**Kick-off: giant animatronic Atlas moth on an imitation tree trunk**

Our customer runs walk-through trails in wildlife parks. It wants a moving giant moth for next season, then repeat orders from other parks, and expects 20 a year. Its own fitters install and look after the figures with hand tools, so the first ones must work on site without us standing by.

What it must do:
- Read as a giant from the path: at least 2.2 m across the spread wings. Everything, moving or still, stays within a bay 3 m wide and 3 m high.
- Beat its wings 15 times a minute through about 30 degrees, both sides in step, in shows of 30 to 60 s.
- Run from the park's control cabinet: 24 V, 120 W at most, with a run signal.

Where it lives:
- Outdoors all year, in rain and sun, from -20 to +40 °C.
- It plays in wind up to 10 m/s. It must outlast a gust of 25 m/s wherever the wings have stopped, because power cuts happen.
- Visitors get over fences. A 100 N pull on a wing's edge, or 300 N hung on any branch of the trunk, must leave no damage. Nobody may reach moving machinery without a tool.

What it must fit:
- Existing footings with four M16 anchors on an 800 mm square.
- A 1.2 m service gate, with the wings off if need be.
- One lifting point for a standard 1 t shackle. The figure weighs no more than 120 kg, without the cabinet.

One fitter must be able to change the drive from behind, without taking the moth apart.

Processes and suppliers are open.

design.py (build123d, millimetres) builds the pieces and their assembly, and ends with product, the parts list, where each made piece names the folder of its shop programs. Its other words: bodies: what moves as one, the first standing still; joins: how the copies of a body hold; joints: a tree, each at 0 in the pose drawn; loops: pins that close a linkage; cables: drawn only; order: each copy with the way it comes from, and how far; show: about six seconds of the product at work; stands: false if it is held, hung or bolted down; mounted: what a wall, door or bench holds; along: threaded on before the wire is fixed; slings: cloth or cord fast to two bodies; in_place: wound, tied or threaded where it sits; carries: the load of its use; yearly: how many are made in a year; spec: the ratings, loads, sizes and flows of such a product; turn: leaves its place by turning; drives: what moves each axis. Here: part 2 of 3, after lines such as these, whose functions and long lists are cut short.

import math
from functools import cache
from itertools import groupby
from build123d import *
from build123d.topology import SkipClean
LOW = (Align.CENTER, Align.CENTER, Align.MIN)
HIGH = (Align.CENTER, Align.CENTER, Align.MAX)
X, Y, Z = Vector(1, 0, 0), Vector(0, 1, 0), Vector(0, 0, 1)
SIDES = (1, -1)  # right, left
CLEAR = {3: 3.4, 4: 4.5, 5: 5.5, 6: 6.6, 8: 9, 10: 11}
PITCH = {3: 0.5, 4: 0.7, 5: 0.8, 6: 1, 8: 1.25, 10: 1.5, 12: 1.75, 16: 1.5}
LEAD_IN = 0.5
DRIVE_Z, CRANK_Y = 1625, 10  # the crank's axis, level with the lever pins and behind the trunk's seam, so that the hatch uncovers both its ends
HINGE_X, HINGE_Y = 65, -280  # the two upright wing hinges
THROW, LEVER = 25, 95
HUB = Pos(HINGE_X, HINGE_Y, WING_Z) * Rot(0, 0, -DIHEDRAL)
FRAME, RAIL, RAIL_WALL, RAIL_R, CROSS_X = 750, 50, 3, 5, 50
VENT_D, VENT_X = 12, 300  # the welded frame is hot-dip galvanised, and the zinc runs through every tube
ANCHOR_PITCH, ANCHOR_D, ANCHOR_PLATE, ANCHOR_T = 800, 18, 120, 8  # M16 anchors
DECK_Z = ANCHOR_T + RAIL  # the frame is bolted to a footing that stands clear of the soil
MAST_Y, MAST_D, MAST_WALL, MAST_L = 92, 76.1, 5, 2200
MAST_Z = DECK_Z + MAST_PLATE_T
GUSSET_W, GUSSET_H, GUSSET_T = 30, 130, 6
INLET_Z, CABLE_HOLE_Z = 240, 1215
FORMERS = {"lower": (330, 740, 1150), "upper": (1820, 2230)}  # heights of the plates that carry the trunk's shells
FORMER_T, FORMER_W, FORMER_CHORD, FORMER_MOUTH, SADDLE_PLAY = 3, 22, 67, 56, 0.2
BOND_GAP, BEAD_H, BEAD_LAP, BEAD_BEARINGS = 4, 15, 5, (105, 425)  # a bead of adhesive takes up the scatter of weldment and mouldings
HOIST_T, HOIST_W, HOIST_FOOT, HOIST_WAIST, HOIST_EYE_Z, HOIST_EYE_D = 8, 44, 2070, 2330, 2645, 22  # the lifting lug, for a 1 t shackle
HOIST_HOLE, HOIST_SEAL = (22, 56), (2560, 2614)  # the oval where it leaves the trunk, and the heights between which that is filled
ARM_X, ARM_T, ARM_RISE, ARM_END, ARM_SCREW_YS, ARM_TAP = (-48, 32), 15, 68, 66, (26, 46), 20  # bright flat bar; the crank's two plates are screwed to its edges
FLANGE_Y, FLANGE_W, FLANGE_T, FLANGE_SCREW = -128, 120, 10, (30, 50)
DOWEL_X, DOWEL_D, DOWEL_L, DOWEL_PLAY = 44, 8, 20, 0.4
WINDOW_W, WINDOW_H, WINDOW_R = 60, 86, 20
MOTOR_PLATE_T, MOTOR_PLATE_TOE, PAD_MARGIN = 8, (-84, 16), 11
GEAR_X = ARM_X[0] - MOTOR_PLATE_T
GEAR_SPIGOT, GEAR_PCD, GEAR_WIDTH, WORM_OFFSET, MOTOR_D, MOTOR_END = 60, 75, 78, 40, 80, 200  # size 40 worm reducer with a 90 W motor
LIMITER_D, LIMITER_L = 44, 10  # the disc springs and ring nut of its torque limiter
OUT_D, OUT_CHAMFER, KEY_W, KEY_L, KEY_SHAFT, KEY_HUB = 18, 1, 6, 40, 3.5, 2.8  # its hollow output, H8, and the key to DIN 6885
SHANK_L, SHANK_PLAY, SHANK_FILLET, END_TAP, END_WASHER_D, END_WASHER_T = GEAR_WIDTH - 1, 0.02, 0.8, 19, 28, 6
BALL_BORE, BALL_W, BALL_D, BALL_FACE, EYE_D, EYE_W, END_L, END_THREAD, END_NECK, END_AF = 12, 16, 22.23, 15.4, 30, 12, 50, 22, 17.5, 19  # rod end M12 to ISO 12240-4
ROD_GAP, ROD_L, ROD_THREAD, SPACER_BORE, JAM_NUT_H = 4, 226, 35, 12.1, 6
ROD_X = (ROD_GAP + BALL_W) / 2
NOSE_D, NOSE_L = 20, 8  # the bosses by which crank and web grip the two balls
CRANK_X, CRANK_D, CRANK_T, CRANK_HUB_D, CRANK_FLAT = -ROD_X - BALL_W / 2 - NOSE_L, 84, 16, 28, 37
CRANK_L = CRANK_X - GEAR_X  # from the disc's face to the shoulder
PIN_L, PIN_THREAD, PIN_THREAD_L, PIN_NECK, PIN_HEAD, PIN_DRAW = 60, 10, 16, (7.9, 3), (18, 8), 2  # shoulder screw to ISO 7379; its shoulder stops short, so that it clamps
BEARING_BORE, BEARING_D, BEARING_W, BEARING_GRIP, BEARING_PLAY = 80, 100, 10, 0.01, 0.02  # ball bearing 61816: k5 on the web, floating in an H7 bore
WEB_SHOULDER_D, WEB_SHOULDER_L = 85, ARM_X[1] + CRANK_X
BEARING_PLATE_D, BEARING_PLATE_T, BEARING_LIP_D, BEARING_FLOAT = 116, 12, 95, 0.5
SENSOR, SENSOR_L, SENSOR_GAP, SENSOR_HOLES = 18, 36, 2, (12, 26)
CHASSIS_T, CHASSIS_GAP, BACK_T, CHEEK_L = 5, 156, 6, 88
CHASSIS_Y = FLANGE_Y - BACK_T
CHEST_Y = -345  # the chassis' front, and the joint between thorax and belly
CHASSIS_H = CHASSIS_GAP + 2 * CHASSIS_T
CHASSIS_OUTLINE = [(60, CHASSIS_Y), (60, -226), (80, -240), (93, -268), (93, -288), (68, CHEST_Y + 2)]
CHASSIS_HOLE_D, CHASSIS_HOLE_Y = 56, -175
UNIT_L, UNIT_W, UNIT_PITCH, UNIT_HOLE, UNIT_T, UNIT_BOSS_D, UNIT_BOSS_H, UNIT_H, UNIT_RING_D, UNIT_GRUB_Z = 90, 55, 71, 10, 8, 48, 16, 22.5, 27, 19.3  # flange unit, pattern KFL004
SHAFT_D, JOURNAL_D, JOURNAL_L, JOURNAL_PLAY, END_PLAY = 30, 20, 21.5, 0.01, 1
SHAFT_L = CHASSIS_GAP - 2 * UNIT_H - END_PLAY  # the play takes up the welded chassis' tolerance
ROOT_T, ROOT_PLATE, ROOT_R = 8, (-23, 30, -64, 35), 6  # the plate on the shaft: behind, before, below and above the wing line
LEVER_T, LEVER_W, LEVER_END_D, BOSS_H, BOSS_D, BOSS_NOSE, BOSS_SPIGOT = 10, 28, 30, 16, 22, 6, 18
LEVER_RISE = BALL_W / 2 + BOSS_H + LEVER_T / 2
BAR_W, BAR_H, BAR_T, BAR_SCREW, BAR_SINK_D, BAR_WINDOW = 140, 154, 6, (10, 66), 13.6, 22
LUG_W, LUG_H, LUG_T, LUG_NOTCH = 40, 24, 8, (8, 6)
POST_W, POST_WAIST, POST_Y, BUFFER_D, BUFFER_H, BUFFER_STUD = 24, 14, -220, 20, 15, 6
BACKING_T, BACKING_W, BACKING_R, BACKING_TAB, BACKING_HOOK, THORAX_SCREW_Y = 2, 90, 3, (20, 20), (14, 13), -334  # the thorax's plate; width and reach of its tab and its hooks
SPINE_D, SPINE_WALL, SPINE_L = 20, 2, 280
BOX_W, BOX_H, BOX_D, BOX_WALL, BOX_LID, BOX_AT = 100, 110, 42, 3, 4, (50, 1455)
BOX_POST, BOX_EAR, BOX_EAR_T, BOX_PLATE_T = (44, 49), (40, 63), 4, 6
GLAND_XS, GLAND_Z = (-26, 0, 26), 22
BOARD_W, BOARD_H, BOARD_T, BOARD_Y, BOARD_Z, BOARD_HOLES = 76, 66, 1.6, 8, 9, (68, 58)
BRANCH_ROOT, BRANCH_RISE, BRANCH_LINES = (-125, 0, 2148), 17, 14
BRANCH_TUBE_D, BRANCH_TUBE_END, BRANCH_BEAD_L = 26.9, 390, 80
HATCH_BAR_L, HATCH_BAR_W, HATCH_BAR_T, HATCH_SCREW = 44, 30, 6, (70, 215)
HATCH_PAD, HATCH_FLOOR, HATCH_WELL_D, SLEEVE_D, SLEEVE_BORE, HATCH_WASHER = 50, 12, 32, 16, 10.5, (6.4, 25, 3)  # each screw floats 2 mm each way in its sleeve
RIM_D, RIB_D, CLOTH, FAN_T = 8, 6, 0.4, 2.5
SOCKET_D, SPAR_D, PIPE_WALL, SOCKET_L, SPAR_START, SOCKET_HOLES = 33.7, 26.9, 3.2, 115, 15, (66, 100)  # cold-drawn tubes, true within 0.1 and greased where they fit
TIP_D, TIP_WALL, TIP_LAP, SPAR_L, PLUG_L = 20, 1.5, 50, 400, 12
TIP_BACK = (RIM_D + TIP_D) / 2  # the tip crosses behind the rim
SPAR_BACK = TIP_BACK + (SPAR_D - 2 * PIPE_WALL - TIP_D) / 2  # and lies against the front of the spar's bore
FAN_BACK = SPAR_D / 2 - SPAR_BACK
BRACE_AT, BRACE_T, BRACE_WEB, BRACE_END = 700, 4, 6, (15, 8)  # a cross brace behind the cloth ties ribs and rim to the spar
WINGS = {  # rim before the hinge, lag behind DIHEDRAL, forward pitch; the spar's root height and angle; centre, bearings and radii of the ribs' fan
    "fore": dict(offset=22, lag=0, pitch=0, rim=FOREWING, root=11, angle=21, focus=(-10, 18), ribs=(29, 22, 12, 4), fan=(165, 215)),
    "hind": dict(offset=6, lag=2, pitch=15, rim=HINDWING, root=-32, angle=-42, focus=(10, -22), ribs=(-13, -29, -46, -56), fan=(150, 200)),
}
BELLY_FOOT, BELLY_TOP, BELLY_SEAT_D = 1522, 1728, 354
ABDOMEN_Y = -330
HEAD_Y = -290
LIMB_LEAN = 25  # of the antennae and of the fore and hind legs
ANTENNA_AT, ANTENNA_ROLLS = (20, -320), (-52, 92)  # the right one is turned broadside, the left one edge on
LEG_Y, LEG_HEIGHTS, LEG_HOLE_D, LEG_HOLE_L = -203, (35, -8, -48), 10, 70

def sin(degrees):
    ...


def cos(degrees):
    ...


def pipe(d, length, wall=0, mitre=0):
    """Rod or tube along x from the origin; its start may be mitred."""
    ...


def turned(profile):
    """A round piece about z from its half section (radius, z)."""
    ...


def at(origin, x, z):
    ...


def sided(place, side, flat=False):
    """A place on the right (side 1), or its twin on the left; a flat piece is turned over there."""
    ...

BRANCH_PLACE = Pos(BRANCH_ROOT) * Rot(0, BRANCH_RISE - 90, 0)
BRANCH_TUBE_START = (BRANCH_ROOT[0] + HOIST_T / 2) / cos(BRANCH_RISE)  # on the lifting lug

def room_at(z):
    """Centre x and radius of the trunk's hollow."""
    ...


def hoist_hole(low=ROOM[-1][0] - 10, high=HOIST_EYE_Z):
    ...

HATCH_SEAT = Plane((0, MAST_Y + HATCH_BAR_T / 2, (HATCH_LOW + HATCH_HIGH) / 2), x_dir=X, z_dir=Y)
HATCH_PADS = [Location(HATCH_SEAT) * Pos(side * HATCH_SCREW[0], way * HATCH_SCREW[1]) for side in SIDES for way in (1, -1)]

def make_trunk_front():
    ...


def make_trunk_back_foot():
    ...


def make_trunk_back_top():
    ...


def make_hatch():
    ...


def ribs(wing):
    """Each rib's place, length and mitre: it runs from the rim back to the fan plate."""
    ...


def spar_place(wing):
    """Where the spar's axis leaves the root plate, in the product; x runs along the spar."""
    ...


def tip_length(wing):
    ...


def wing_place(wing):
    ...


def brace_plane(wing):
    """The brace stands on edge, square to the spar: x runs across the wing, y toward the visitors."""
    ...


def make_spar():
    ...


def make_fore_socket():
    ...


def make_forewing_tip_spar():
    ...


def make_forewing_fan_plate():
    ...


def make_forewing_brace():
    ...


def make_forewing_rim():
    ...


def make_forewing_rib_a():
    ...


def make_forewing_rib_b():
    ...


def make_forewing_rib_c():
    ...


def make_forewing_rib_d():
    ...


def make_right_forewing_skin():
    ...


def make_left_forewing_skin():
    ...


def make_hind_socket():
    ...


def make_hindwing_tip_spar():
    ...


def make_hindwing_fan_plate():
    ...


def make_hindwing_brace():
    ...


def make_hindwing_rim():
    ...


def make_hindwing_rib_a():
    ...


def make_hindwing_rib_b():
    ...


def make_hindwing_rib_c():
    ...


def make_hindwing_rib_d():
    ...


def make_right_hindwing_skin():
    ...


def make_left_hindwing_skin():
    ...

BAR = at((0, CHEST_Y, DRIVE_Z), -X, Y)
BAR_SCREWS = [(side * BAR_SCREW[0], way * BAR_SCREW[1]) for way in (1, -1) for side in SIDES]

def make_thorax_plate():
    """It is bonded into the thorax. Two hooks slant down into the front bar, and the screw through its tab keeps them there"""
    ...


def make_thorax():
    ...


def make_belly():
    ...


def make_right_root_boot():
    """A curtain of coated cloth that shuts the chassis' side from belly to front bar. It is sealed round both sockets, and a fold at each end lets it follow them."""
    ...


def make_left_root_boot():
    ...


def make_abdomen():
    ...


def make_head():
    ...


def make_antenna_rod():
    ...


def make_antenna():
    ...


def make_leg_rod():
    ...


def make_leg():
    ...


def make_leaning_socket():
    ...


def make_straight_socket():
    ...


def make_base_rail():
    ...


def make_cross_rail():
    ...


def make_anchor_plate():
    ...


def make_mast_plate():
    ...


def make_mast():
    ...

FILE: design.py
def make_gusset():
    with BuildPart() as gusset:
        with BuildSketch():
            Polygon((8, 0), (GUSSET_W, 0), (GUSSET_W, 12), (10, GUSSET_H), (0, GUSSET_H), (0, 8), align=None)
        extrude(amount=GUSSET_T)
    return gusset.part


HATCH_BAR_HOLES = [(HATCH_SCREW[0] - MAST_D / 2, 0)]


def make_hatch_bar():
    with BuildPart() as bar:
        with BuildSketch() as outline:
            Rectangle(HATCH_BAR_L, HATCH_BAR_W, align=(Align.MIN, Align.CENTER))
            fillet(outline.vertices().group_by(Axis.X)[-1], 6)
            with Locations(*HATCH_BAR_HOLES):
                Circle(6 / 2, mode=Mode.SUBTRACT)  # M6
        extrude(amount=HATCH_BAR_T)
    return bar.part


def former(size):
    """A horseshoe that follows the trunk's hollow; its two ends are saddled on the mast."""
    x, r = room_at(FORMERS[size][0])
    with BuildPart() as plate:
        with BuildSketch():
            with Locations((x, 0)):
                Circle(r - BOND_GAP)
            with Locations((0, MAST_Y)):
                Circle((MAST_D + SADDLE_PLAY) / 2, mode=Mode.SUBTRACT)
                Rectangle(FORMER_MOUTH, 2 * MAST_Y, mode=Mode.SUBTRACT)
        extrude(amount=FORMER_T)
        with BuildSketch():
            with Locations((x, 0)):
                Circle(r - BOND_GAP - FORMER_W)
            split(bisect_by=Plane.XZ.offset(-FORMER_CHORD))
        extrude(amount=FORMER_T, mode=Mode.SUBTRACT)
    return plate.part


def make_lower_former():
    return former("lower")


def make_upper_former():
    return former("upper")


BRANCH_TUBE = BRANCH_PLACE * at((0, 0, BRANCH_TUBE_START), Z, Y)
BRANCH_TUBE_L = round(BRANCH_TUBE_END - BRANCH_TUBE_START)


def make_lifting_lug():
    """It is welded along the mast's front, carries the branch's tube, and ends in an eye above the figure's centre of mass."""
    mast, half = MAST_Y - MAST_D / 2, HOIST_W / 2
    with BuildPart() as lug:
        with BuildSketch():
            Polygon((-half, HOIST_FOOT), (mast, HOIST_FOOT), (mast, MAST_Z + MAST_L), (half, HOIST_WAIST), (half, HOIST_EYE_Z), (-half, HOIST_EYE_Z), align=None)
            with Locations((0, HOIST_EYE_Z)):
                Circle(half)
                Circle(HOIST_EYE_D / 2, mode=Mode.SUBTRACT)
            with Locations((0, round(BRANCH_TUBE.position.Z))):
                Circle(VENT_D / 2, mode=Mode.SUBTRACT)
        extrude(amount=HOIST_T)
    return lug.part


def make_branch_tube():
    return pipe(BRANCH_TUBE_D, BRANCH_TUBE_L, PIPE_WALL, BRANCH_RISE)


ARM_Y = FLANGE_Y + FLANGE_T
ARM_L, ARM_REACH = ARM_END - ARM_Y, MAST_Y - ARM_Y  # from the flange to the arm's end and to the mast's axis
ARM_HOLES = [at((y - ARM_Y, x, 0), X, Y * way) for x, way in zip(ARM_X, (-1, 1)) for y in ARM_SCREW_YS]


def make_bracket_arm():
    with BuildPart() as arm:
        with BuildSketch():
            with Locations((0, ARM_X[0])):
                Rectangle(ARM_L, ARM_X[1] - ARM_X[0], align=Align.MIN)
            with Locations((ARM_REACH, 0)):
                Circle(MAST_D / 2, mode=Mode.SUBTRACT)  # saddle
        extrude(amount=ARM_T / 2, both=True)
        with Locations(*ARM_HOLES):
            Cylinder(8 / 2, ARM_TAP, align=HIGH, mode=Mode.SUBTRACT)  # M8
            Cylinder(6.8 / 2, ARM_TAP + 3, align=HIGH, mode=Mode.SUBTRACT)
    return arm.part


FLANGE_SCREWS = [(side * FLANGE_SCREW[0], way * FLANGE_SCREW[1]) for side in SIDES for way in (1, -1)]
DOWELS = [(side * DOWEL_X, 0) for side in SIDES]


def flange(thickness, screw_d, dowel_d):
    with BuildPart() as plate:
        with BuildSketch():
            RectangleRounded(FLANGE_W, CHASSIS_H, 1)
            RectangleRounded(WINDOW_W, WINDOW_H, WINDOW_R, mode=Mode.SUBTRACT)  # the push rods pass here
            with Locations(*FLANGE_SCREWS):
                Circle(screw_d / 2, mode=Mode.SUBTRACT)
            with Locations(*DOWELS):
                Circle(dowel_d / 2, mode=Mode.SUBTRACT)
        extrude(amount=thickness)
    return plate.part


def make_bracket_flange():
    return flange(FLANGE_T, 10, DOWEL_D)  # M10, and H7 for the dowels


GEAR_HOLES = [(GEAR_PCD / 2 * cos(b), GEAR_PCD / 2 * sin(b)) for b in (45, 135, 225, 315)]
SENSOR_FACE = -CRANK_D / 2 - SENSOR_GAP
SENSOR_SCREWS = [(SENSOR_FACE - x, 0) for x in SENSOR_HOLES]
PLATE_SCREWS = [(y - CRANK_Y, way * ARM_RISE) for way in (1, -1) for y in ARM_SCREW_YS]
PAD_FROM, PAD_TO, PAD_TOP = ARM_SCREW_YS[0] - CRANK_Y - PAD_MARGIN, ARM_SCREW_YS[1] - CRANK_Y + PAD_MARGIN, ARM_RISE + PAD_MARGIN


def make_motor_plate():
    """Gear motor, crank and sensor are put on it at the bench, and go through the hatch as one."""
    half = [(PAD_TO, PAD_TOP), (PAD_FROM, PAD_TOP), (-10, 50), MOTOR_PLATE_TOE]
    with BuildPart() as plate:
        with BuildSketch() as outline:
            Polygon(*half, *[(x, -y) for x, y in reversed(half)], align=None)
            fillet(outline.vertices(), 6)
            Circle(GEAR_SPIGOT / 2 + 0.15, mode=Mode.SUBTRACT)
            with Locations(*PLATE_SCREWS):
                Circle(CLEAR[8] / 2, mode=Mode.SUBTRACT)
            with Locations(*GEAR_HOLES):
                Circle(CLEAR[6] / 2, mode=Mode.SUBTRACT)
            with Locations(*SENSOR_SCREWS):
                Circle(3 / 2, mode=Mode.SUBTRACT)  # M3
        extrude(amount=MOTOR_PLATE_T)
    return plate.part


def bearing_plate_outline():
    with BuildSketch() as outline:
        Circle(BEARING_PLATE_D / 2)
        with Locations((PAD_FROM, 0)):
            Rectangle(PAD_TO - PAD_FROM, 2 * PAD_TOP, align=(Align.MIN, Align.CENTER))
        fillet(outline.vertices().filter_by(lambda v: abs(v.Y) > 1), 6)
        Circle(BEARING_LIP_D / 2, mode=Mode.SUBTRACT)
    return outline.sketch


def make_bearing_plate():
    """Its screws are tightened last, where the turning crank has centred it."""
    outline = bearing_plate_outline()
    with BuildPart() as plate:
        extrude(outline, amount=BEARING_PLATE_T)
        Cylinder((BEARING_D + BEARING_PLAY) / 2, BEARING_W + BEARING_FLOAT, align=LOW, mode=Mode.SUBTRACT)
        chamfer(plate.edges().group_by(Axis.Z)[0].filter_by(lambda e: e.length > 3 * BEARING_D), LEAD_IN)
        with Locations(*PLATE_SCREWS):
            Cylinder(CLEAR[8] / 2, BEARING_PLATE_T, align=LOW, mode=Mode.SUBTRACT)
    return plate.part


BOX_EARS = [(side * BOX_EAR[0], BOX_EAR[1]) for side in (1, -1)]


def make_box_plate():
    with BuildPart() as plate:
        with BuildSketch():
            with Locations((0, 12)):
                RectangleRounded(BOX_W, BOX_H + 16, 6)
            with Locations(*BOX_EARS):
                Circle(5 / 2, mode=Mode.SUBTRACT)  # M5
        extrude(amount=BOX_PLATE_T)
    return plate.part


# ---- Crank and push rods

SHANK_R, SHANK_END, KEY_MID = (OUT_D - SHANK_PLAY) / 2, -CRANK_L - SHANK_L, -CRANK_L - GEAR_WIDTH / 2
CRANK_PROFILE = [(0, SHANK_END), (SHANK_R - LEAD_IN, SHANK_END), (SHANK_R, SHANK_END + LEAD_IN), (SHANK_R, -CRANK_L), (CRANK_HUB_D / 2, -CRANK_L), (CRANK_HUB_D / 2, -CRANK_T),
                 (CRANK_D / 2 - LEAD_IN, -CRANK_T), (CRANK_D / 2, LEAD_IN - CRANK_T), (CRANK_D / 2, -LEAD_IN), (CRANK_D / 2 - LEAD_IN, 0), (0, 0)]
NOSE_CHAMFER = (NOSE_D - BALL_FACE) / 2
NOSE_PROFILE = [(0, 0), (NOSE_D / 2, 0), (NOSE_D / 2, NOSE_L - NOSE_CHAMFER), (BALL_FACE / 2, NOSE_L), (0, NOSE_L)]
PIN_END = -2 * CRANK_X + WEB_SHOULDER_L - PIN_L  # the end of the pin's shoulder, from the disc's face
WEB_T = WEB_SHOULDER_L + BEARING_W
WEB_SEAT_R = (BEARING_BORE + BEARING_GRIP) / 2
WEB_PROFILE = [(0, 0), (WEB_SHOULDER_D / 2, 0), (WEB_SHOULDER_D / 2, WEB_SHOULDER_L), (WEB_SEAT_R, WEB_SHOULDER_L), (WEB_SEAT_R, WEB_T - LEAD_IN), (WEB_SEAT_R - LEAD_IN, WEB_T), (0, WEB_T)]


def make_crank():
    """Disc and shaft in one piece. The ground pin stands in a reamed bore here and in the web, so that the rods pull between two bearings."""
    blank, nose = turned(CRANK_PROFILE), turned(NOSE_PROFILE)
    with BuildPart() as crank:
        add(blank)
        fillet(crank.edges().filter_by(GeomType.CIRCLE).filter_by_position(Axis.Z, -CRANK_L, -CRANK_L).sort_by(SortBy.RADIUS)[0], SHANK_FILLET)
        with Locations((CRANK_FLAT, 0, 0)):
            Box(20, CRANK_D, 3 * CRANK_T, align=(Align.MIN, Align.CENTER, Align.CENTER), mode=Mode.SUBTRACT)  # the park sensor finds this flat
        with Locations((THROW, 0, 0)):
            add(nose)
            Cylinder(PIN_THREAD / 2, CRANK_T, align=HIGH, mode=Mode.SUBTRACT)  # M10
        with Locations((THROW, 0, PIN_END - PIN_DRAW)):
            Cylinder(BALL_BORE / 2, CRANK_T, align=LOW, mode=Mode.SUBTRACT)  # H7
        with BuildSketch(Plane.YZ.offset(OUT_D / 2 - KEY_SHAFT)):
            with Locations((0, KEY_MID)):
                SlotOverall(KEY_L, KEY_W, rotation=90)
        extrude(amount=KEY_W, mode=Mode.SUBTRACT)
        with Locations((0, 0, SHANK_END)):
            Cylinder(6 / 2, END_TAP, align=LOW, mode=Mode.SUBTRACT)  # M6
            Cylinder(5 / 2, END_TAP + 2, align=LOW, mode=Mode.SUBTRACT)
    return crank.part


def make_crank_web():
    """The crank's outer cheek. Its rim is the journal of the outboard bearing."""
    blank, nose = turned(WEB_PROFILE), turned(NOSE_PROFILE)
    with BuildPart() as web:
        add(blank)
        with Locations(Pos(THROW, 0, 0) * Rot(180, 0, 0)):
            add(nose)
        with Locations((THROW, 0, WEB_T)):
            CounterBoreHole(BALL_BORE / 2, (PIN_HEAD[0] + 1) / 2, BEARING_W)  # H7
    return web.part


def make_end_washer():
    with BuildPart() as disc:
        with BuildSketch():
            Circle(END_WASHER_D / 2)
            Circle(CLEAR[6] / 2, mode=Mode.SUBTRACT)
        extrude(amount=END_WASHER_T)
    return disc.part


ROD_SPACER_PROFILE = [(SPACER_BORE / 2, 0), (BALL_FACE / 2, 0), (BALL_FACE / 2, ROD_GAP), (SPACER_BORE / 2, ROD_GAP)]
PUSH_ROD_PROFILE = [(0, 0), (5, 0), (6, 1), (6, ROD_L - 1), (5, ROD_L), (0, ROD_L)]  # M12 at both ends


def make_rod_spacer():
    return turned(ROD_SPACER_PROFILE)


def make_push_rod():
    return turned(PUSH_ROD_PROFILE)


# ---- Chassis and hinges

UNIT_SCREWS = [(side * HINGE_X, HINGE_Y + end * UNIT_PITCH / 2) for side in (1, -1) for end in (1, -1)]
BUFFER_HOLES = [(0, LEVER_RISE), (0, -LEVER_RISE)]


def make_chassis_plate():
    with BuildPart() as plate:
        with BuildSketch() as outline:
            Polygon(*reversed(CHASSIS_OUTLINE), *[(-x, y) for x, y in CHASSIS_OUTLINE], align=None)
            fillet([v for v in outline.vertices() if v.Y < CHASSIS_Y - 1], 10)
            with Locations((0, CHASSIS_HOLE_Y)):
                Circle(CHASSIS_HOLE_D / 2, mode=Mode.SUBTRACT)
            with Locations(*UNIT_SCREWS):
                Circle(CLEAR[8] / 2, mode=Mode.SUBTRACT)
            with Locations((0, THORAX_SCREW_Y)):
                Circle(5 / 2, mode=Mode.SUBTRACT)  # M5 for the thorax; in the lower plate it vents the spine
        extrude(amount=CHASSIS_T)
    return plate.part


def make_chassis_back():
    return flange(BACK_T, CLEAR[10], DOWEL_D + DOWEL_PLAY)


def make_chassis_cheek():
    with BuildPart() as cheek:
        with BuildSketch():
            Rectangle(CHEEK_L, CHASSIS_GAP, align=(Align.MIN, Align.CENTER))
            with Locations((30, 0)):
                SlotOverall(CHASSIS_GAP - 46, 30, rotation=90, mode=Mode.SUBTRACT)
        extrude(amount=CHASSIS_T)
    return cheek.part


def make_buffer_post():
    with BuildPart() as post:
        with BuildSketch():
            Rectangle(POST_W, CHASSIS_GAP)
            with GridLocations(POST_WAIST + 2 * EYE_D, 1, 2, 1):
                Circle(EYE_D, mode=Mode.SUBTRACT)  # the rod ends pass here
            with Locations(*BUFFER_HOLES):
                Circle(6 / 2, mode=Mode.SUBTRACT)  # M6
        extrude(amount=BAR_T)
    return post.part


LUG_HOLES = [(side * BAR_SCREW[0], 0) for side in SIDES]


def make_bar_lug():
    with BuildPart() as lug:
        with BuildSketch():
            Rectangle(LUG_W, LUG_H)
            with Locations((0, LUG_H / 2)):
                Rectangle(*LUG_NOTCH, align=(Align.CENTER, Align.MAX), mode=Mode.SUBTRACT)  # under the thorax's screw
            with Locations(*LUG_HOLES):
                Circle(6 / 2, mode=Mode.SUBTRACT)  # M6
        extrude(amount=LUG_T)
    return lug.part


def make_front_bar():
    """It guards the linkage and carries the front buffers. A straight driver reaches the flange's screws through its four windows."""
    with BuildPart() as bar:
        with BuildSketch():
            RectangleRounded(BAR_W, BAR_H, 3)
            with Locations(*FLANGE_SCREWS):
                RectangleRounded(BAR_WINDOW, BAR_WINDOW, 3, mode=Mode.SUBTRACT)
            with Locations(*BUFFER_HOLES):
                Circle(6 / 2, mode=Mode.SUBTRACT)  # M6
        extrude(amount=BAR_T)
        with Locations(*[Pos(x, y) * Rot(180, 0, 0) for x, y in BAR_SCREWS]):
            CounterSinkHole(CLEAR[6] / 2, BAR_SINK_D / 2, counter_sink_angle=90)
    return bar.part


def make_spine():
    return pipe(SPINE_D, SPINE_L, SPINE_WALL)


JOURNAL_R = (JOURNAL_D - JOURNAL_PLAY) / 2  # h7, for the bearing units
SHAFT_END = [(SHAFT_D / 2, SHAFT_L / 2 - LEAD_IN), (SHAFT_D / 2 - LEAD_IN, SHAFT_L / 2), (JOURNAL_R, SHAFT_L / 2), (JOURNAL_R, SHAFT_L / 2 + JOURNAL_L - 1), (JOURNAL_R - 1, SHAFT_L / 2 + JOURNAL_L), (0, SHAFT_L / 2 + JOURNAL_L)]
BOSS_PROFILE = [(BALL_BORE / 2, -LEVER_T), (BOSS_SPIGOT / 2 - LEAD_IN, -LEVER_T), (BOSS_SPIGOT / 2, LEAD_IN - LEVER_T), (BOSS_SPIGOT / 2, 0), (BOSS_D / 2, 0), (BOSS_D / 2, BOSS_H - BOSS_NOSE),
                (BALL_FACE / 2, BOSS_H), (BALL_BORE / 2, BOSS_H)]  # M12 through


def make_hinge_shaft():
    return turned([(r, -z) for r, z in reversed(SHAFT_END)] + SHAFT_END)


def make_lever_boss():
    return turned(BOSS_PROFILE)


def make_lever():
    with BuildPart() as lever:
        with BuildSketch():
            Polygon((7, -LEVER_W / 2), (LEVER, -LEVER_END_D / 2), (LEVER, LEVER_END_D / 2), (7, LEVER_W / 2), align=None)
            with Locations((LEVER, 0)):
                Circle(LEVER_END_D / 2)
                Circle(BOSS_SPIGOT / 2 + 0.1, mode=Mode.SUBTRACT)
            Circle(SHAFT_D / 2, mode=Mode.SUBTRACT)
        extrude(amount=LEVER_T)
    return lever.part


def make_root_plate():
    behind, before, below, above = ROOT_PLATE
    with BuildPart() as plate:
        with BuildSketch():
            with Locations(((behind + before) / 2, (below + above) / 2)):
                RectangleRounded(before - behind, above - below, ROOT_R)
        extrude(amount=ROOT_T)
    return plate.part


def make_driver_board():
    with BuildPart() as board:
        with BuildSketch():
            Rectangle(BOARD_W, BOARD_H)
            with GridLocations(*BOARD_HOLES, 2, 2):
                Circle(3.2 / 2, mode=Mode.SUBTRACT)
        extrude(amount=BOARD_T)
    return board.part


# ---- Bought parts

def make_gear_motor():
    """Its mounting face lies on z = 0, about the output's axis; the motor hangs toward -y."""
    worm = Plane((-WORM_OFFSET, 0, -GEAR_WIDTH / 2), x_dir=(1, 0, 0), z_dir=(0, -1, 0))
    with BuildPart() as unit:
        with BuildSketch(Plane.XY.offset(-4)):
            with Locations((-11, 0)):
                RectangleRounded(122, 100, 10)
        extrude(amount=8 - GEAR_WIDTH)
        Cylinder(87 / 2, GEAR_WIDTH, align=HIGH)
        Cylinder(GEAR_SPIGOT / 2, 2.5, align=LOW)
        with BuildSketch(Plane.YZ.offset(-72)):
            with Locations((0, -GEAR_WIDTH / 2)), GridLocations(1, 12, 1, 5):
                Rectangle(84, 6)
        extrude(amount=4, mode=Mode.SUBTRACT)  # cooling ribs
        for d, start, end in ((52, 50, 62), (90, 62, 76), (MOTOR_D, 76, MOTOR_END - 24), (MOTOR_D + 2, MOTOR_END - 24, MOTOR_END), (16, MOTOR_END, MOTOR_END + 10)):
            with BuildSketch(worm.offset(start)):
                Circle(d / 2)
            extrude(amount=end - start)
        Cylinder(44 / 2, 14, mode=Mode.SUBTRACT)  # the lip seal lies in this recess
        Cylinder(30.1 / 2, GEAR_WIDTH, align=HIGH, mode=Mode.SUBTRACT)
        with Locations((0, 0, -GEAR_WIDTH / 2)):
            Cylinder(60.2 / 2, 20.2, mode=Mode.SUBTRACT)  # the worm wheel's room
        with Locations(*GEAR_HOLES):
            Cylinder(6 / 2, 15, align=HIGH, mode=Mode.SUBTRACT)  # M6
    return unit.part


def make_gear_motor_output():
    """The worm wheel's hollow hub; the face toward the crank is z = 0. The wheel grips it by friction, under the springs and ring nut at its far end."""
    bore, wheel, end = OUT_D / 2, -GEAR_WIDTH / 2, -GEAR_WIDTH - LIMITER_L
    blank = turned([(bore, end), (LIMITER_D / 2 - 1, end), (LIMITER_D / 2, end + 1), (LIMITER_D / 2, -GEAR_WIDTH - 1), (15, -GEAR_WIDTH - 1), (15, wheel - 10), (30, wheel - 10), (30, wheel + 10), (15, wheel + 10),
                    (15, 0), (bore + OUT_CHAMFER, 0), (bore, -OUT_CHAMFER)])
    with BuildPart() as hub:
        add(blank)
        Box(bore + KEY_HUB, KEY_W, -end, align=(Align.MIN, Align.CENTER, Align.MAX), mode=Mode.SUBTRACT)
    return hub.part


def make_key():
    with BuildPart() as key:
        with BuildSketch():
            SlotOverall(KEY_L, KEY_W)
        extrude(amount=KEY_W)
        chamfer(key.edges().filter_by(Axis.Z, reverse=True), 0.3)
    return key.part


def make_rod_end():
    """The ball's centre is the origin, its bore runs along y, the shank points to -z."""
    with BuildPart() as body:
        with Locations(Rot(90, 0, 0)):
            Cylinder(EYE_D / 2, EYE_W)
        fillet(body.edges().filter_by(GeomType.CIRCLE), 0.15 * EYE_W)
        with Locations((0, 0, -END_L)):
            Cylinder(END_NECK / 2, END_L - BALL_D / 4 - EYE_D / 4, align=LOW)
        with BuildSketch(Plane.XY.offset(-END_L)):
            RegularPolygon(END_AF / 2, 6, major_radius=False)
        extrude(amount=6.5)
        with Locations((0, 0, -END_L)):
            Cylinder(BALL_BORE / 2, END_THREAD, align=LOW, mode=Mode.SUBTRACT)  # M12
        with Locations(*[Location((0, side * EYE_W / 2, 0), (90, 0, 0)) for side in (1, -1)]):
            Cylinder(0.35 * BALL_D + 0.15 * EYE_D, 0.1 * EYE_W, mode=Mode.SUBTRACT)
        Sphere(BALL_D / 2 + 0.03, mode=Mode.SUBTRACT)
    return body.part


def make_rod_end_ball():
    with BuildPart() as ball:
        Sphere(BALL_D / 2)
        Box(BALL_D, BALL_W, BALL_D, mode=Mode.INTERSECT)
        Cylinder(BALL_BORE / 2, BALL_W, rotation=(90, 0, 0), mode=Mode.SUBTRACT)
    return ball.part


def make_crank_pin():
    """The end of its shoulder lies on z = 0."""
    r, (neck_d, neck_l), (head_d, head_h) = BALL_BORE / 2, PIN_NECK, PIN_HEAD
    blank = turned([(0, -PIN_THREAD_L), (PIN_THREAD / 2 - 1, -PIN_THREAD_L), (PIN_THREAD / 2, 1 - PIN_THREAD_L), (PIN_THREAD / 2, -neck_l), (neck_d / 2, -neck_l), (neck_d / 2, 0), (r - 0.4, 0), (r, 0.4),
                    (r, PIN_L), (head_d / 2, PIN_L), (head_d / 2, PIN_L + head_h - 0.7), (head_d / 2 - 0.7, PIN_L + head_h), (0, PIN_L + head_h)])
    with BuildPart() as pin:
        add(blank)
        with BuildSketch(Plane.XY.offset(PIN_L + head_h)):
            RegularPolygon(6 / 2, 6, major_radius=False)
        extrude(amount=-5, mode=Mode.SUBTRACT)
    return pin.part


def crank_bearing_ring(seat, parting):
    edge = math.copysign(LEAD_IN, parting - seat)
    low, high = 3 + edge / 10, BEARING_W - 3 - edge / 10
    return turned([(seat + edge, 0), (parting, 0), (parting, low), (parting + 2, low), (parting + 2, high), (parting, high), (parting, BEARING_W), (seat + edge, BEARING_W), (seat, BEARING_W - LEAD_IN), (seat, LEAD_IN)])


def make_crank_bearing_inner():
    return crank_bearing_ring(BEARING_BORE / 2, (BEARING_BORE + BEARING_D) / 4 - 1.05)


def make_crank_bearing_outer():
    return crank_bearing_ring(BEARING_D / 2, (BEARING_BORE + BEARING_D) / 4 - 0.95)


RACE = (5, 11, 31)  # the ball track of a bearing unit: from, to, diameter


def make_bearing_unit():
    with BuildPart() as housing:
        with BuildSketch():
            Circle(UNIT_W / 2)
            lean = math.degrees(math.acos((UNIT_W - UNIT_L + UNIT_PITCH) / UNIT_PITCH))
            ear = (UNIT_L - UNIT_PITCH) / 2
            flank = [(UNIT_PITCH / 2 + ear * cos(lean), ear * sin(lean)), (UNIT_W / 2 * cos(lean), UNIT_W / 2 * sin(lean))]
            top = flank + [(-x, y) for x, y in reversed(flank)]
            Polygon(*top, *[(x, -y) for x, y in reversed(top)], align=None)
            with GridLocations(UNIT_PITCH, 1, 2, 1):
                Circle(ear)
                Circle(UNIT_HOLE / 2, mode=Mode.SUBTRACT)
        extrude(amount=UNIT_T)
        Cylinder(UNIT_BOSS_D / 2, UNIT_BOSS_H, align=LOW)
        chamfer(housing.edges().group_by(Axis.Z)[-1], 2)
        Cylinder(UNIT_RING_D / 2 + 0.05, UNIT_BOSS_H, align=LOW, mode=Mode.SUBTRACT)
        with Locations((0, 0, RACE[0] - 0.05)):
            Cylinder(RACE[2] / 2 + 0.05, RACE[1] - RACE[0] + 0.1, align=LOW, mode=Mode.SUBTRACT)
    return housing.part


def make_bearing_ring():
    bore, r = JOURNAL_D / 2, UNIT_RING_D / 2
    blank = turned([(bore, 1), (r, 1), (r, RACE[0]), (RACE[2] / 2, RACE[0]), (RACE[2] / 2, RACE[1]), (r, RACE[1]), (r, UNIT_H), (bore + 0.6, UNIT_H), (bore, UNIT_H - 0.6)])
    with BuildPart() as inner:
        add(blank)
        with BuildSketch(Plane.YZ):
            with Locations((0, UNIT_GRUB_Z)):
                Circle(4 / 2)  # M4
        extrude(amount=UNIT_RING_D, mode=Mode.SUBTRACT)
    return inner.part


def make_buffer():
    return turned([(0, -BUFFER_STUD), (3, -BUFFER_STUD), (3, 0), (BUFFER_D / 2, 0), (BUFFER_D / 2, BUFFER_H - 3), (BUFFER_D / 2 - 3, BUFFER_H), (0, BUFFER_H)])


def make_tube_plug():
    """It is pushed in flush, and holds by three barbed ribs 0.7 over the bore; its face is z = 0."""
    bore = TIP_D / 2 - TIP_WALL
    barbs = [corner for z in (-2, -5, -8) for corner in ((bore - 0.8, z), (bore + 0.35, z), (bore + 0.35, z - 1.2), (bore - 0.8, z - 2.4))]
    return turned([(0, 0), (bore - 0.8, 0), *barbs, (bore - 0.8, -PLUG_L), (bore - 2, -PLUG_L), (bore - 2, -2), (0, -2)])


def former_bead(size):
    """Adhesive as it lies between a former's rim and the shells."""
    r, top = room_at(FORMERS[size][0])[1], (FORMER_T + BEAD_H) / 2
    rim = r - BOND_GAP
    with BuildPart() as bead:
        with BuildSketch(Plane.XZ.rotated((0, 0, BEAD_BEARINGS[0]))):
            Polygon((r, FORMER_T - top), (r, top), (rim - BEAD_LAP, FORMER_T + 1), (rim - BEAD_LAP, FORMER_T), (rim, FORMER_T), (rim, 0), (rim - BEAD_LAP, 0), (rim - BEAD_LAP, -1), align=None)
        revolve(axis=Axis.Z, revolution_arc=BEAD_BEARINGS[1] - BEAD_BEARINGS[0])
    return bead.part


def make_lower_bead():
    return former_bead("lower")


def make_upper_bead():
    return former_bead("upper")


def make_branch_bead():
    return pipe(BRANCH_TUBE_D + 2 * BOND_GAP, BRANCH_BEAD_L, BOND_GAP)


def make_lug_bead():
    filling = hoist_hole(*HOIST_SEAL)
    with BuildPart() as bead:
        add(filling)
        Box(HOIST_T, HOIST_W, HOIST_EYE_Z, align=LOW, mode=Mode.SUBTRACT)
    return bead.part


def make_park_sensor():
    """Its sensing face is at x = 0."""
    with BuildPart() as sensor:
        Box(SENSOR_L, SENSOR, SENSOR, align=(Align.MAX, Align.CENTER, Align.MIN))
        fillet(sensor.edges().filter_by(Axis.X), 1.5)
        with Locations(*[(-x, 0, SENSOR) for x in SENSOR_HOLES]):
            CounterBoreHole(CLEAR[3] / 2, 3.2, 4)
    return sensor.part


BOX_POSTS = [(a * BOX_POST[0], b * BOX_POST[1]) for a in (1, -1) for b in (1, -1)]

BOARD_POSTS = [(a * BOARD_HOLES[0] / 2, BOARD_Y + b * BOARD_HOLES[1] / 2) for a in (1, -1) for b in (1, -1)]


def make_driver_box():
    with BuildPart() as box:
        with BuildSketch():
            RectangleRounded(BOX_W, BOX_H, 6)
        extrude(amount=BOX_D)
        with BuildSketch(Plane.XY.offset(BOX_WALL)):
            Rectangle(BOX_W - 2 * BOX_WALL, BOX_H - 2 * BOX_WALL)
            with Locations(*BOX_POSTS):
                RectangleRounded(11, 11, 4, mode=Mode.SUBTRACT)
                Rectangle(7, 7, mode=Mode.SUBTRACT)
        extrude(amount=BOX_D, mode=Mode.SUBTRACT)
        with BuildSketch():
            with Locations(*BOX_EARS):
                with Locations((0, -2)):
                    RectangleRounded(16, 18, 4)
                Circle(CLEAR[5] / 2, mode=Mode.SUBTRACT)
        extrude(amount=BOX_EAR_T)
        with Locations(*BOARD_POSTS):
            Cylinder(3.5, BOARD_Z, align=LOW)
        with Locations(*[(x, y, BOARD_Z) for x, y in BOARD_POSTS]):
            Cylinder(3 / 2, 7.5, align=HIGH, mode=Mode.SUBTRACT)  # M3
        with Locations(*[(x, y, BOX_D) for x, y in BOX_POSTS]):
            Cylinder(4 / 2, 11, align=HIGH, mode=Mode.SUBTRACT)  # M4
        with Locations(*[at((x, -BOX_H / 2, GLAND_Z), (1, 0, 0), (0, -1, 0)) for x in GLAND_XS]):
            Cylinder(16.2 / 2, BOX_WALL + 1, align=HIGH, mode=Mode.SUBTRACT)
    return box.part


def make_driver_box_lid():
    with BuildPart() as lid:
        with BuildSketch():
            RectangleRounded(BOX_W, BOX_H, 6)
            with Locations(*BOX_POSTS):
                Circle(CLEAR[4] / 2, mode=Mode.SUBTRACT)
        extrude(amount=BOX_LID)
    return lid.part


def threaded_fitting(bore, thread_l, af, hex_h, body):
    """A fitting with an M16 x 1.5 stub toward -z, a hexagon on z = 0 and a round body (radius, z) over it."""
    blank = turned([(bore / 2, -thread_l), (8, -thread_l), (8, 0), *body, (bore / 2, body[-1][1])])
    with BuildPart() as fitting:
        add(blank)
        with BuildSketch():
            RegularPolygon(af / 2, 6, major_radius=False)
            Circle(bore / 2, mode=Mode.SUBTRACT)
        extrude(amount=hex_h)
    return fitting.part


def make_gland():
    return threaded_fitting(9, 8, 19, 3.5, [(7.6, 3.5), (7.6, 5.5), (10.6, 5.5), (10.6, 19), (7.6, 25)])


def make_inlet_socket():
    return threaded_fitting(9, 10, 19, 5, [(7.5, 5), (7.5, 18)])


def make_motor_plug():
    return turned([(8, 0), (11, 0), (11, 16), (9.5, 17), (9.5, 36), (6, 46), (3.6, 46), (3.6, 10), (8, 10)])


def screw(d, length, head_d, head_h, key, dome=False):
    """A screw whose head bears on z = 0; key is its hexagon socket, or 0 for a cross recess."""
    with BuildPart() as part:
        Cylinder(head_d / 2, head_h, align=LOW)
        if dome:
            fillet(part.edges().sort_by(Axis.Z)[-1], head_h * 0.75)
        else:
            chamfer(part.edges().sort_by(Axis.Z)[-1], d / 12)
        Cylinder(d / 2, length, align=HIGH)
        with BuildSketch(Plane.XY.offset(head_h)):
            if key:
                RegularPolygon(key / 2, 6, major_radius=False)
            else:
                Rectangle(0.8 * d, 0.2 * d)
                Rectangle(0.2 * d, 0.8 * d)
        extrude(amount=-0.55 * head_h, mode=Mode.SUBTRACT)
    return part.part


def cap_screw(d, length):  # ISO 4762
    return screw(d, length, {8: 13, 10: 16, 12: 18}[d], d, d - 2)


def hex_bolt(d, length, af, head_h):  # ISO 4017
    with BuildPart() as bolt:
        with BuildSketch():
            RegularPolygon(af / 2, 6, major_radius=False)
        extrude(amount=head_h)
        Cylinder(d / 2, length, align=HIGH)
    return bolt.part


def button_screw(d, length):  # ISO 7380
    return screw(d, length, 1.75 * d, 0.55 * d, d - 2, dome=True)


def sunk_screw(d, length):  # ISO 10642; its face lies on z = 0
    blank = turned([(0, -length), (d / 2, -length), (d / 2, -0.62 * d), (1.12 * d, 0), (0, 0)])
    with BuildPart() as part:
        add(blank)
        with BuildSketch():
            RegularPolygon((d - 2) / 2, 6, major_radius=False)
        extrude(amount=-0.4 * d, mode=Mode.SUBTRACT)
    return part.part


def dowel(d, length):  # ISO 2338
    return turned([(0, 0), (0.4 * d, 0), (d / 2, 0.1 * d), (d / 2, length - 0.1 * d), (0.4 * d, length), (0, length)])


def pan_screw(d, length):  # ISO 7045
    return screw(d, length, *{3: (5.6, 2.4), 4: (8, 3.1), 5: (9.5, 3.7)}[d], 0, dome=True)


def make_grub_screw():  # ISO 4026 M4 x 4
    with BuildPart() as grub:
        Cylinder(2, 4, align=HIGH)
        with BuildSketch():
            RegularPolygon(1, 6, major_radius=False)
        extrude(amount=-1.5, mode=Mode.SUBTRACT)
    return grub.part


def nut(d, af, height, collar=0):
    with BuildPart() as part:
        with BuildSketch():
            RegularPolygon(af / 2, 6, major_radius=False)
        extrude(amount=height)
        if collar:
            Cylinder(af / 2 - 0.5, height + collar, align=LOW)
        Cylinder(d / 2, 3 * (height + collar), mode=Mode.SUBTRACT)
    return part.part


def washer(bore, outside, thickness):
    return turned([(bore / 2, 0), (outside / 2, 0), (outside / 2, thickness), (bore / 2, thickness)])


# ---- Places

GEAR = at((GEAR_X, CRANK_Y, DRIVE_Z), Y, X)
CRANK = at((CRANK_X, CRANK_Y, DRIVE_Z), Z, X)
WEB = CRANK * Pos(0, 0, -2 * CRANK_X)
BEARING = at((ARM_X[1], CRANK_Y, DRIVE_Z), Y, X)
BOX = at((MAST_D / 2 + BOX_PLATE_T, *BOX_AT), Y, X)
MOTOR_PLUG = GEAR * at((-WORM_OFFSET, -MOTOR_END, -GEAR_WIDTH / 2), X, -Y)
CHASSIS_TOP, CHASSIS_FOOT = (DRIVE_Z + way * CHASSIS_H / 2 for way in (1, -1))
UNITS = [at((side * HINGE_X, HINGE_Y, DRIVE_Z + way * CHASSIS_GAP / 2), -Y, -way * Z) for side in SIDES for way in (1, -1)]
BOX_GLANDS = [BOX * at((x, -BOX_H / 2, GLAND_Z), Z, -Y) for x in GLAND_XS]
CRANK_PINS = {side: Vector(-side * ROD_X, CRANK_Y, DRIVE_Z + THROW) for side in SIDES}
LEVER_PINS = {side: Vector(side * (HINGE_X - LEVER), HINGE_Y, DRIVE_Z) for side in SIDES}  # each lever reaches past the middle; the right one lies low, the left one high
ROD_WAYS = {side: (CRANK_PINS[side] - LEVER_PINS[side]).normalized() for side in SIDES}
ROD_ENDS = [at(pin, bore.cross(out).normalized(), out) for side in SIDES for pin, bore, out in ((CRANK_PINS[side], X, ROD_WAYS[side]), (LEVER_PINS[side], Z, -ROD_WAYS[side]))]
LEG_LEANS = (LIMB_LEAN, 0, -LIMB_LEAN)
LEGS = [sided(at((FLANGE_W / 2, LEG_Y, DRIVE_Z + z), (cos(lean), 0, sin(lean)), (-sin(lean), 0, cos(lean))), side, True) for side in SIDES for z, lean in zip(LEG_HEIGHTS, LEG_LEANS)]
ANTENNA_SOCKETS = [at((side * ANTENNA_AT[0], ANTENNA_AT[1], CHASSIS_TOP), (side * sin(LIMB_LEAN), 0, cos(LIMB_LEAN)), side * Y) for side in SIDES]
ANTENNAE = [socket * Rot(-side * roll, 0, 0) for socket, side, roll in zip(ANTENNA_SOCKETS, SIDES, ANTENNA_ROLLS)]


def leg_socket(leg):
    """A leaning socket is turned so that its mitre lies on the cheek."""
    p = Plane(leg)
    return at(p.origin, p.x_dir, (X * p.x_dir.X).cross(p.x_dir).normalized())


def on_wing(wing, place):
    return [sided(wing_place(wing) * place, side, True) for side in SIDES]


def on_spar(wing, along=0):
    return [sided(spar_place(wing) * Pos(along, 0, 0), side, True) for side in SIDES]


def on_rib(wing, k):
    return on_wing(wing, ribs(wing)[k][0])


def on_tip(wing):
    forward = Pos(Plane(wing_place(wing)).z_dir * (SPAR_BACK - TIP_BACK))
    return [sided(forward * spar_place(wing) * Pos(SPAR_START + SPAR_L - TIP_LAP, 0, 0), side, True) for side in SIDES]


def on_brace(wing):
    return [place * Pos(0, 0, -BRACE_T / 2) for place in on_wing(wing, Location(brace_plane(wing).offset(BRACE_T / 2)))]


def tip_plugs(wing):
    return [tip * Pos(tip_length(wing), 0, 0) * Rot(0, 90, 0) for tip in on_tip(wing)]


def spar_screws(wing, side):
    """They lie in the wing's plane, with their nuts between the two sockets."""
    p = Plane(spar_place(wing))
    out = p.y_dir * (1 if p.y_dir.Z * WINGS[wing]["angle"] > 0 else -1)
    return [sided(at(p.origin + p.x_dir * x + out * SOCKET_D / 2, p.x_dir, out), side) for x in SOCKET_HOLES]


SPAR_SCREWS = [place for wing in WINGS for side in SIDES for place in spar_screws(wing, side)]

if __name__ == "__main__":
    copies = lambda piece, places: [place * piece for place in places]
    spar, rod_end, ball, bearing_ring = make_spar(), make_rod_end(), make_rod_end_ball(), make_bearing_ring()
    assembly = Compound(children=[
        *copies(make_anchor_plate(), [Rot(0, 0, 90 * k) * Pos(ANCHOR_PITCH / 2, ANCHOR_PITCH / 2, 0) for k in range(4)]),  # Anchor plate
        *copies(make_base_rail(), [Rot(0, 0, 90 * k) * Pos(0, (RAIL - FRAME) / 2, DECK_Z - RAIL / 2) for k in range(4)]),  # Base rail
        *copies(make_cross_rail(), [at((side * CROSS_X, 0, DECK_Z - RAIL / 2), Y, Z) for side in SIDES]),  # Cross rail
        Pos(0, MAST_Y, DECK_Z) * make_mast_plate(),  # Mast plate-1
        Pos(0, MAST_Y, MAST_Z) * make_mast(),  # Mast-1
        *copies(make_gusset(), [Pos(0, MAST_Y, MAST_Z) * Rot(0, 0, 45 + 90 * k) * at((MAST_D / 2, GUSSET_T / 2, 0), X, -Y) for k in range(4)]),  # Gusset
        *copies(make_bracket_arm(), [at((0, ARM_Y, DRIVE_Z + way * ARM_RISE), Y, -Z) for way in (1, -1)]),  # Bracket arm
        at((0, ARM_Y, DRIVE_Z), X, -Y) * make_bracket_flange(),  # Bracket flange-1
        *copies(dowel(DOWEL_D, DOWEL_L), [at((x, ARM_Y, DRIVE_Z + z), X, -Y) for x, z in DOWELS]),  # Dowel
        BOX * Pos(0, 0, -BOX_PLATE_T) * make_box_plate(),  # Box plate-1
        *copies(make_hatch_bar(), [Location(HATCH_SEAT) * Rot(0, 0, turn) * Pos(MAST_D / 2, way * HATCH_SCREW[1], -HATCH_BAR_T) for turn in (0, 180) for way in (1, -1)]),  # Hatch bar
        *copies(make_lower_former(), [Pos(0, 0, z) for z in FORMERS["lower"]]),  # Lower former
        *copies(make_upper_former(), [Pos(0, 0, z) for z in FORMERS["upper"]]),  # Upper former
        at((-HOIST_T / 2, 0, 0), Y, X) * make_lifting_lug(),  # Lifting lug-1
        BRANCH_TUBE * make_branch_tube(),  # Branch tube-1
        *copies(make_lower_bead(), [Pos(room_at(z)[0], 0, z) for z in FORMERS["lower"]]),  # Lower bead
        *copies(make_upper_bead(), [Pos(room_at(z)[0], 0, z) for z in FORMERS["upper"]]),  # Upper bead
        *copies(make_branch_bead(), [BRANCH_TUBE * Pos(along, 0, 0) for along in (BRANCH_TUBE_L / 3, BRANCH_TUBE_L - BRANCH_BEAD_L - 5)]),  # Branch bead
        make_lug_bead(),  # Lug bead-1
        make_trunk_front(),  # Trunk front-1
        make_trunk_back_foot(),  # Trunk back foot-1
        make_trunk_back_top(),  # Trunk back top-1
        make_hatch(),  # Hatch-1
        *copies(washer(SLEEVE_BORE, SLEEVE_D, HATCH_FLOOR), HATCH_PADS),  # Hatch sleeve
        *copies(washer(*HATCH_WASHER), [pad * Pos(0, 0, HATCH_FLOOR) for pad in HATCH_PADS]),  # Hatch washer
        *copies(button_screw(6, 20), [pad * Pos(0, 0, HATCH_FLOOR + HATCH_WASHER[2]) for pad in HATCH_PADS]),  # Hatch screw
        GEAR * make_motor_plate(),  # Motor plate-1
        BEARING * make_bearing_plate(),  # Bearing plate-1
        *copies(cap_screw(8, 25), [*(GEAR * at((x, y, 0), X, -Z) for x, y in PLATE_SCREWS), *(BEARING * Pos(x, y, BEARING_PLATE_T) for x, y in PLATE_SCREWS)]),  # Plate screw
        GEAR * make_gear_motor(),  # Gear motor-1
        CRANK * Pos(0, 0, -CRANK_L) * make_gear_motor_output(),  # Gear motor output-1
        *copies(button_screw(6, 20), [GEAR * Pos(x, y, MOTOR_PLATE_T) for x, y in GEAR_HOLES]),  # Gear motor screw
        CRANK * at((OUT_D / 2 - KEY_SHAFT, 0, KEY_MID), Z, X) * make_key(),  # Key-1
        CRANK * make_crank(),  # Crank-1
        CRANK * Pos(0, 0, -CRANK_L - GEAR_WIDTH - LIMITER_L - END_WASHER_T) * make_end_washer(),  # End washer-1
        CRANK * Pos(0, 0, -CRANK_L - GEAR_WIDTH - LIMITER_L - END_WASHER_T) * Rot(180, 0, 0) * button_screw(6, 30),  # End screw-1
        CRANK * Pos(THROW, 0, NOSE_L + BALL_W) * make_rod_spacer(),  # Rod spacer-1
        WEB * make_crank_web(),  # Crank web-1
        BEARING * make_crank_bearing_inner(),  # Crank bearing inner-1
        BEARING * make_crank_bearing_outer(),  # Crank bearing outer-1
        CRANK * Pos(THROW, 0, PIN_END) * make_crank_pin(),  # Crank pin-1
        *copies(rod_end, ROD_ENDS),  # Rod end
        *copies(ball, [place for side in SIDES for place in (at(CRANK_PINS[side], Y, Z), at(LEVER_PINS[side], X, Y))]),  # Rod end ball
        *copies(make_push_rod(), [Location(Plane((CRANK_PINS[side] + LEVER_PINS[side] - ROD_WAYS[side] * ROD_L) / 2, z_dir=ROD_WAYS[side])) for side in SIDES]),  # Push rod
        *copies(nut(12, 18, JAM_NUT_H), [end * Pos(0, 0, -END_L - JAM_NUT_H) for end in ROD_ENDS]),  # Jam nut
        GEAR * Pos(SENSOR_FACE, 0, MOTOR_PLATE_T) * make_park_sensor(),  # Park sensor-1
        *copies(pan_screw(3, 20), [GEAR * Pos(x, y, MOTOR_PLATE_T + SENSOR - 4) for x, y in SENSOR_SCREWS]),  # Sensor screw
        MOTOR_PLUG * make_motor_plug(),  # Motor plug-1
        BOX * make_driver_box(),  # Driver box-1
        *copies(pan_screw(5, 8), [BOX * Pos(x, y, BOX_EAR_T) for x, y in BOX_EARS]),  # Box screw
        BOX * Pos(0, BOARD_Y, BOARD_Z) * make_driver_board(),  # Driver board-1
        *copies(pan_screw(3, 8), [BOX * Pos(x, y, BOARD_Z + BOARD_T) for x, y in BOARD_POSTS]),  # Board screw
        *copies(make_gland(), [*BOX_GLANDS, at((MAST_D / 2, MAST_Y, CABLE_HOLE_Z), Y, X)]),  # Gland
        *copies(nut(16, 19, 3), [gland * Pos(0, 0, -BOX_WALL - 3) for gland in BOX_GLANDS]),  # Gland nut
        BOX * Pos(0, 0, BOX_D) * make_driver_box_lid(),  # Driver box lid-1
        *copies(pan_screw(4, 12), [BOX * Pos(x, y, BOX_D + BOX_LID) for x, y in BOX_POSTS]),  # Lid screw
        at((0, MAST_Y + MAST_D / 2, INLET_Z), X, Y) * make_inlet_socket(),  # Inlet socket-1
        at((0, FLANGE_Y, DRIVE_Z), X, -Y) * make_chassis_back(),  # Chassis back-1
        *copies(make_chassis_plate(), [Pos(0, 0, CHASSIS_TOP - CHASSIS_T), Pos(0, 0, CHASSIS_FOOT)]),  # Chassis plate
        *copies(make_chassis_cheek(), [at((side * FLANGE_W / 2, CHASSIS_Y, DRIVE_Z), -Y, -side * X) for side in SIDES]),  # Chassis cheek
        at((0, POST_Y, DRIVE_Z), -X, Y) * make_buffer_post(),  # Buffer post-1
        *copies(make_bar_lug(), [BAR * Rot(0, 0, turn) * Pos(0, BAR_SCREW[1], BAR_T) for turn in (0, 180)]),  # Bar lug
        at((0, ABDOMEN_Y, CHASSIS_FOOT), -Z, Y) * make_spine(),  # Spine-1
        *copies(make_leaning_socket(), [*ANTENNA_SOCKETS, *(leg_socket(leg) for leg, lean in zip(LEGS, 2 * LEG_LEANS) if lean)]),  # Leaning socket
        *copies(make_straight_socket(), [leg for leg, lean in zip(LEGS, 2 * LEG_LEANS) if not lean]),  # Straight socket
        *copies(cap_screw(10, 16), [at((x, CHASSIS_Y, DRIVE_Z + z), X, -Y) for x, z in FLANGE_SCREWS]),  # Flange screw
        BAR * make_front_bar(),  # Front bar-1
        *copies(sunk_screw(6, 12), [BAR * Pos(x, y) * Rot(180, 0, 0) for x, y in BAR_SCREWS]),  # Bar screw
        *copies(make_buffer(), [at((x, y, DRIVE_Z + z), X, way * Y) for y, way in ((POST_Y, -1), (CHEST_Y + BAR_T, 1)) for x, z in BUFFER_HOLES]),  # Buffer
        *copies(make_bearing_unit(), UNITS),  # Bearing unit
        *copies(bearing_ring, UNITS),  # Bearing ring
        *copies(make_grub_screw(), [unit * at((JOURNAL_R + 4, 0, UNIT_GRUB_Z), Z, X) for unit in UNITS]),  # Grub screw
        *copies(hex_bolt(8, 25, 13, 5.3), [unit * Pos(end * UNIT_PITCH / 2, 0, UNIT_T) * Rot(0, 0, 30) for unit in UNITS for end in (1, -1)]),  # Unit screw
        *copies(nut(8, 13, 6.8, 2.4), [unit * at((end * UNIT_PITCH / 2, 0, -CHASSIS_T), X, -Z) for unit in UNITS for end in (1, -1)]),  # Unit nut
        *copies(make_hinge_shaft(), [Pos(side * HINGE_X, HINGE_Y, DRIVE_Z) for side in SIDES]),  # Hinge shaft
        *copies(make_lever(), [at((side * HINGE_X, HINGE_Y, DRIVE_Z - side * LEVER_RISE - LEVER_T / 2), -side * X, Z) for side in SIDES]),  # Lever
        *copies(make_lever_boss(), [at(LEVER_PINS[side] - Z * side * (BALL_W / 2 + BOSS_H), X, side * Z) for side in SIDES]),  # Lever boss
        *copies(cap_screw(12, 40), [at(LEVER_PINS[side] + Z * side * BALL_W / 2, X, side * Z) for side in SIDES]),  # Lever pin
        *copies(make_root_plate(), [sided(HUB * at((SHAFT_D / 2 + ROOT_T / 2, 0, 0), -Y, -X), side, True) * Pos(0, 0, -ROOT_T / 2) for side in SIDES]),  # Root plate
        *copies(make_fore_socket(), on_spar("fore")),  # Fore socket
        *copies(make_hind_socket(), on_spar("hind")),  # Hind socket
        *copies(spar, on_spar("fore", SPAR_START) + on_spar("hind", SPAR_START)),  # Spar
        *copies(cap_screw(8, 45), SPAR_SCREWS),  # Spar screw
        *copies(nut(8, 13, 6.8, 2.4), [place * Pos(0, 0, -SOCKET_D) * Rot(180, 0, 0) for place in SPAR_SCREWS]),  # Spar nut
        *copies(make_tube_plug(), tip_plugs("fore") + tip_plugs("hind")),  # Tube plug
        *copies(make_forewing_tip_spar(), on_tip("fore")),  # Forewing tip spar
        *copies(make_forewing_fan_plate(), [place * Pos(0, 0, -FAN_T / 2) for place in on_wing("fore", Pos(0, 0, FAN_BACK + FAN_T / 2))]),  # Forewing fan plate
        *copies(make_forewing_brace(), on_brace("fore")),  # Forewing brace
        *copies(make_forewing_rim(), on_wing("fore", Location())),  # Forewing rim
        *copies(make_forewing_rib_a(), on_rib("fore", 0)),  # Forewing rib A
        *copies(make_forewing_rib_b(), on_rib("fore", 1)),  # Forewing rib B
        *copies(make_forewing_rib_c(), on_rib("fore", 2)),  # Forewing rib C
        *copies(make_forewing_rib_d(), on_rib("fore", 3)),  # Forewing rib D
        on_wing("fore", Location())[0] * make_right_forewing_skin(),  # Right forewing skin-1
        on_wing("fore", Location())[1] * make_left_forewing_skin(),  # Left forewing skin-1
        *copies(make_hindwing_tip_spar(), on_tip("hind")),  # Hindwing tip spar
        *copies(make_hindwing_fan_plate(), [place * Pos(0, 0, -FAN_T / 2) for place in on_wing("hind", Pos(0, 0, FAN_BACK + FAN_T / 2))]),  # Hindwing fan plate
        *copies(make_hindwing_brace(), on_brace("hind")),  # Hindwing brace
        *copies(make_hindwing_rim(), on_wing("hind", Location())),  # Hindwing rim
        *copies(make_hindwing_rib_a(), on_rib("hind", 0)),  # Hindwing rib A
        *copies(make_hindwing_rib_b(), on_rib("hind", 1)),  # Hindwing rib B
        *copies(make_hindwing_rib_c(), on_rib("hind", 2)),  # Hindwing rib C
        *copies(make_hindwing_rib_d(), on_rib("hind", 3)),  # Hindwing rib D
        on_wing("hind", Location())[0] * make_right_hindwing_skin(),  # Right hindwing skin-1
        on_wing("hind", Location())[1] * make_left_hindwing_skin(),  # Left hindwing skin-1
        make_thorax(),  # Thorax-1
        BAR * Pos(0, 0, -BACKING_T) * make_thorax_plate(),  # Thorax plate-1
        Pos(0, THORAX_SCREW_Y, CHASSIS_TOP + BACKING_T) * button_screw(5, 8),  # Thorax screw-1
        make_belly(),  # Belly-1
        Pos(0, 0, DRIVE_Z) * make_right_root_boot(),  # Right root boot-1
        Pos(0, 0, DRIVE_Z) * make_left_root_boot(),  # Left root boot-1
        Pos(0, ABDOMEN_Y, 0) * make_abdomen(),  # Abdomen-1
        Pos(0, HEAD_Y, BELLY_TOP - 0.5) * make_head(),  # Head-1
        *copies(make_antenna_rod(), ANTENNAE),  # Antenna rod
        *copies(make_antenna(), ANTENNAE),  # Antenna
        *copies(make_leg_rod(), LEGS),  # Leg rod
        *copies(make_leg(), LEGS),  # Leg
    ])


# ---- The product

def named(piece, *numbers):
    return [f"{piece}-{n}" for n in numbers]


def each(piece, count):
    return named(piece, *range(1, count + 1))


def made(material, finish, *names, **more):
    return {name: {"folder": name.lower().replace(" ", "_"), "material": material, "finish": finish, **more} for name in names}


def thread(d, start, end, male=False):
    return {"male": male, "d": d, "pitch": PITCH[d], "from": list(start), "to": list(end)}


def joined(how, one, *others):
    return [[one, other, how] for other in others]


def put(names, way, travel):
    return {"put": [names] if isinstance(names, str) else names, "from": [round(v, 4) for v in Vector(way).normalized()], "travel": travel}


def guide(names, *moves):
    """A piece that comes in by several straight moves, given from its place outward."""
    return {"put": [names] if isinstance(names, str) else names, "path": [[round(v, 2) for v in move] for move in moves]}


def group(name, *steps):
    return {"group": name, "steps": [{"put": [steps[0]] if isinstance(steps[0], str) else steps[0]}, *steps[1:]]}


def point(place, *local):
    return [round(v, 2) for v in (place * Pos(*local)).position]


WING_NAMES = {"fore": "Forewing", "hind": "Hindwing"}
SIDE_NAMES = {1: "right", -1: "left"}
NUMBER = {1: 1, -1: 2}
RIB_NAMES = {wing: [f"{name} rib {letter}" for letter in "ABCD"] for wing, name in WING_NAMES.items()}
STEEL, BLACK = "mild steel S235", "black paint"
GEAR_MOTOR = "worm gear motor 24 V 90 W, size 40 reducer 100:1 with built-in torque limiter set to 45 N m, 15 rpm, 29 N m, IP65, hollow output 18 mm"
ROD_END = "female rod end M12, right-hand, bore 12, 19 kN"
CRANK_BEARING = "sealed ball bearing 61816-2RS, 80 x 100 x 10, 13 kN"
ADHESIVE = "two-part polyurethane resin for bonding and potting, 50 Shore A when cured, from a cartridge"
UNIT = "oval flanged bearing unit SFL004, stainless, sealed, shaft 20, bolts 71 apart"
ENCLOSURE = "polycarbonate enclosure IP65 110 x 100 x 46 with sealed lid"
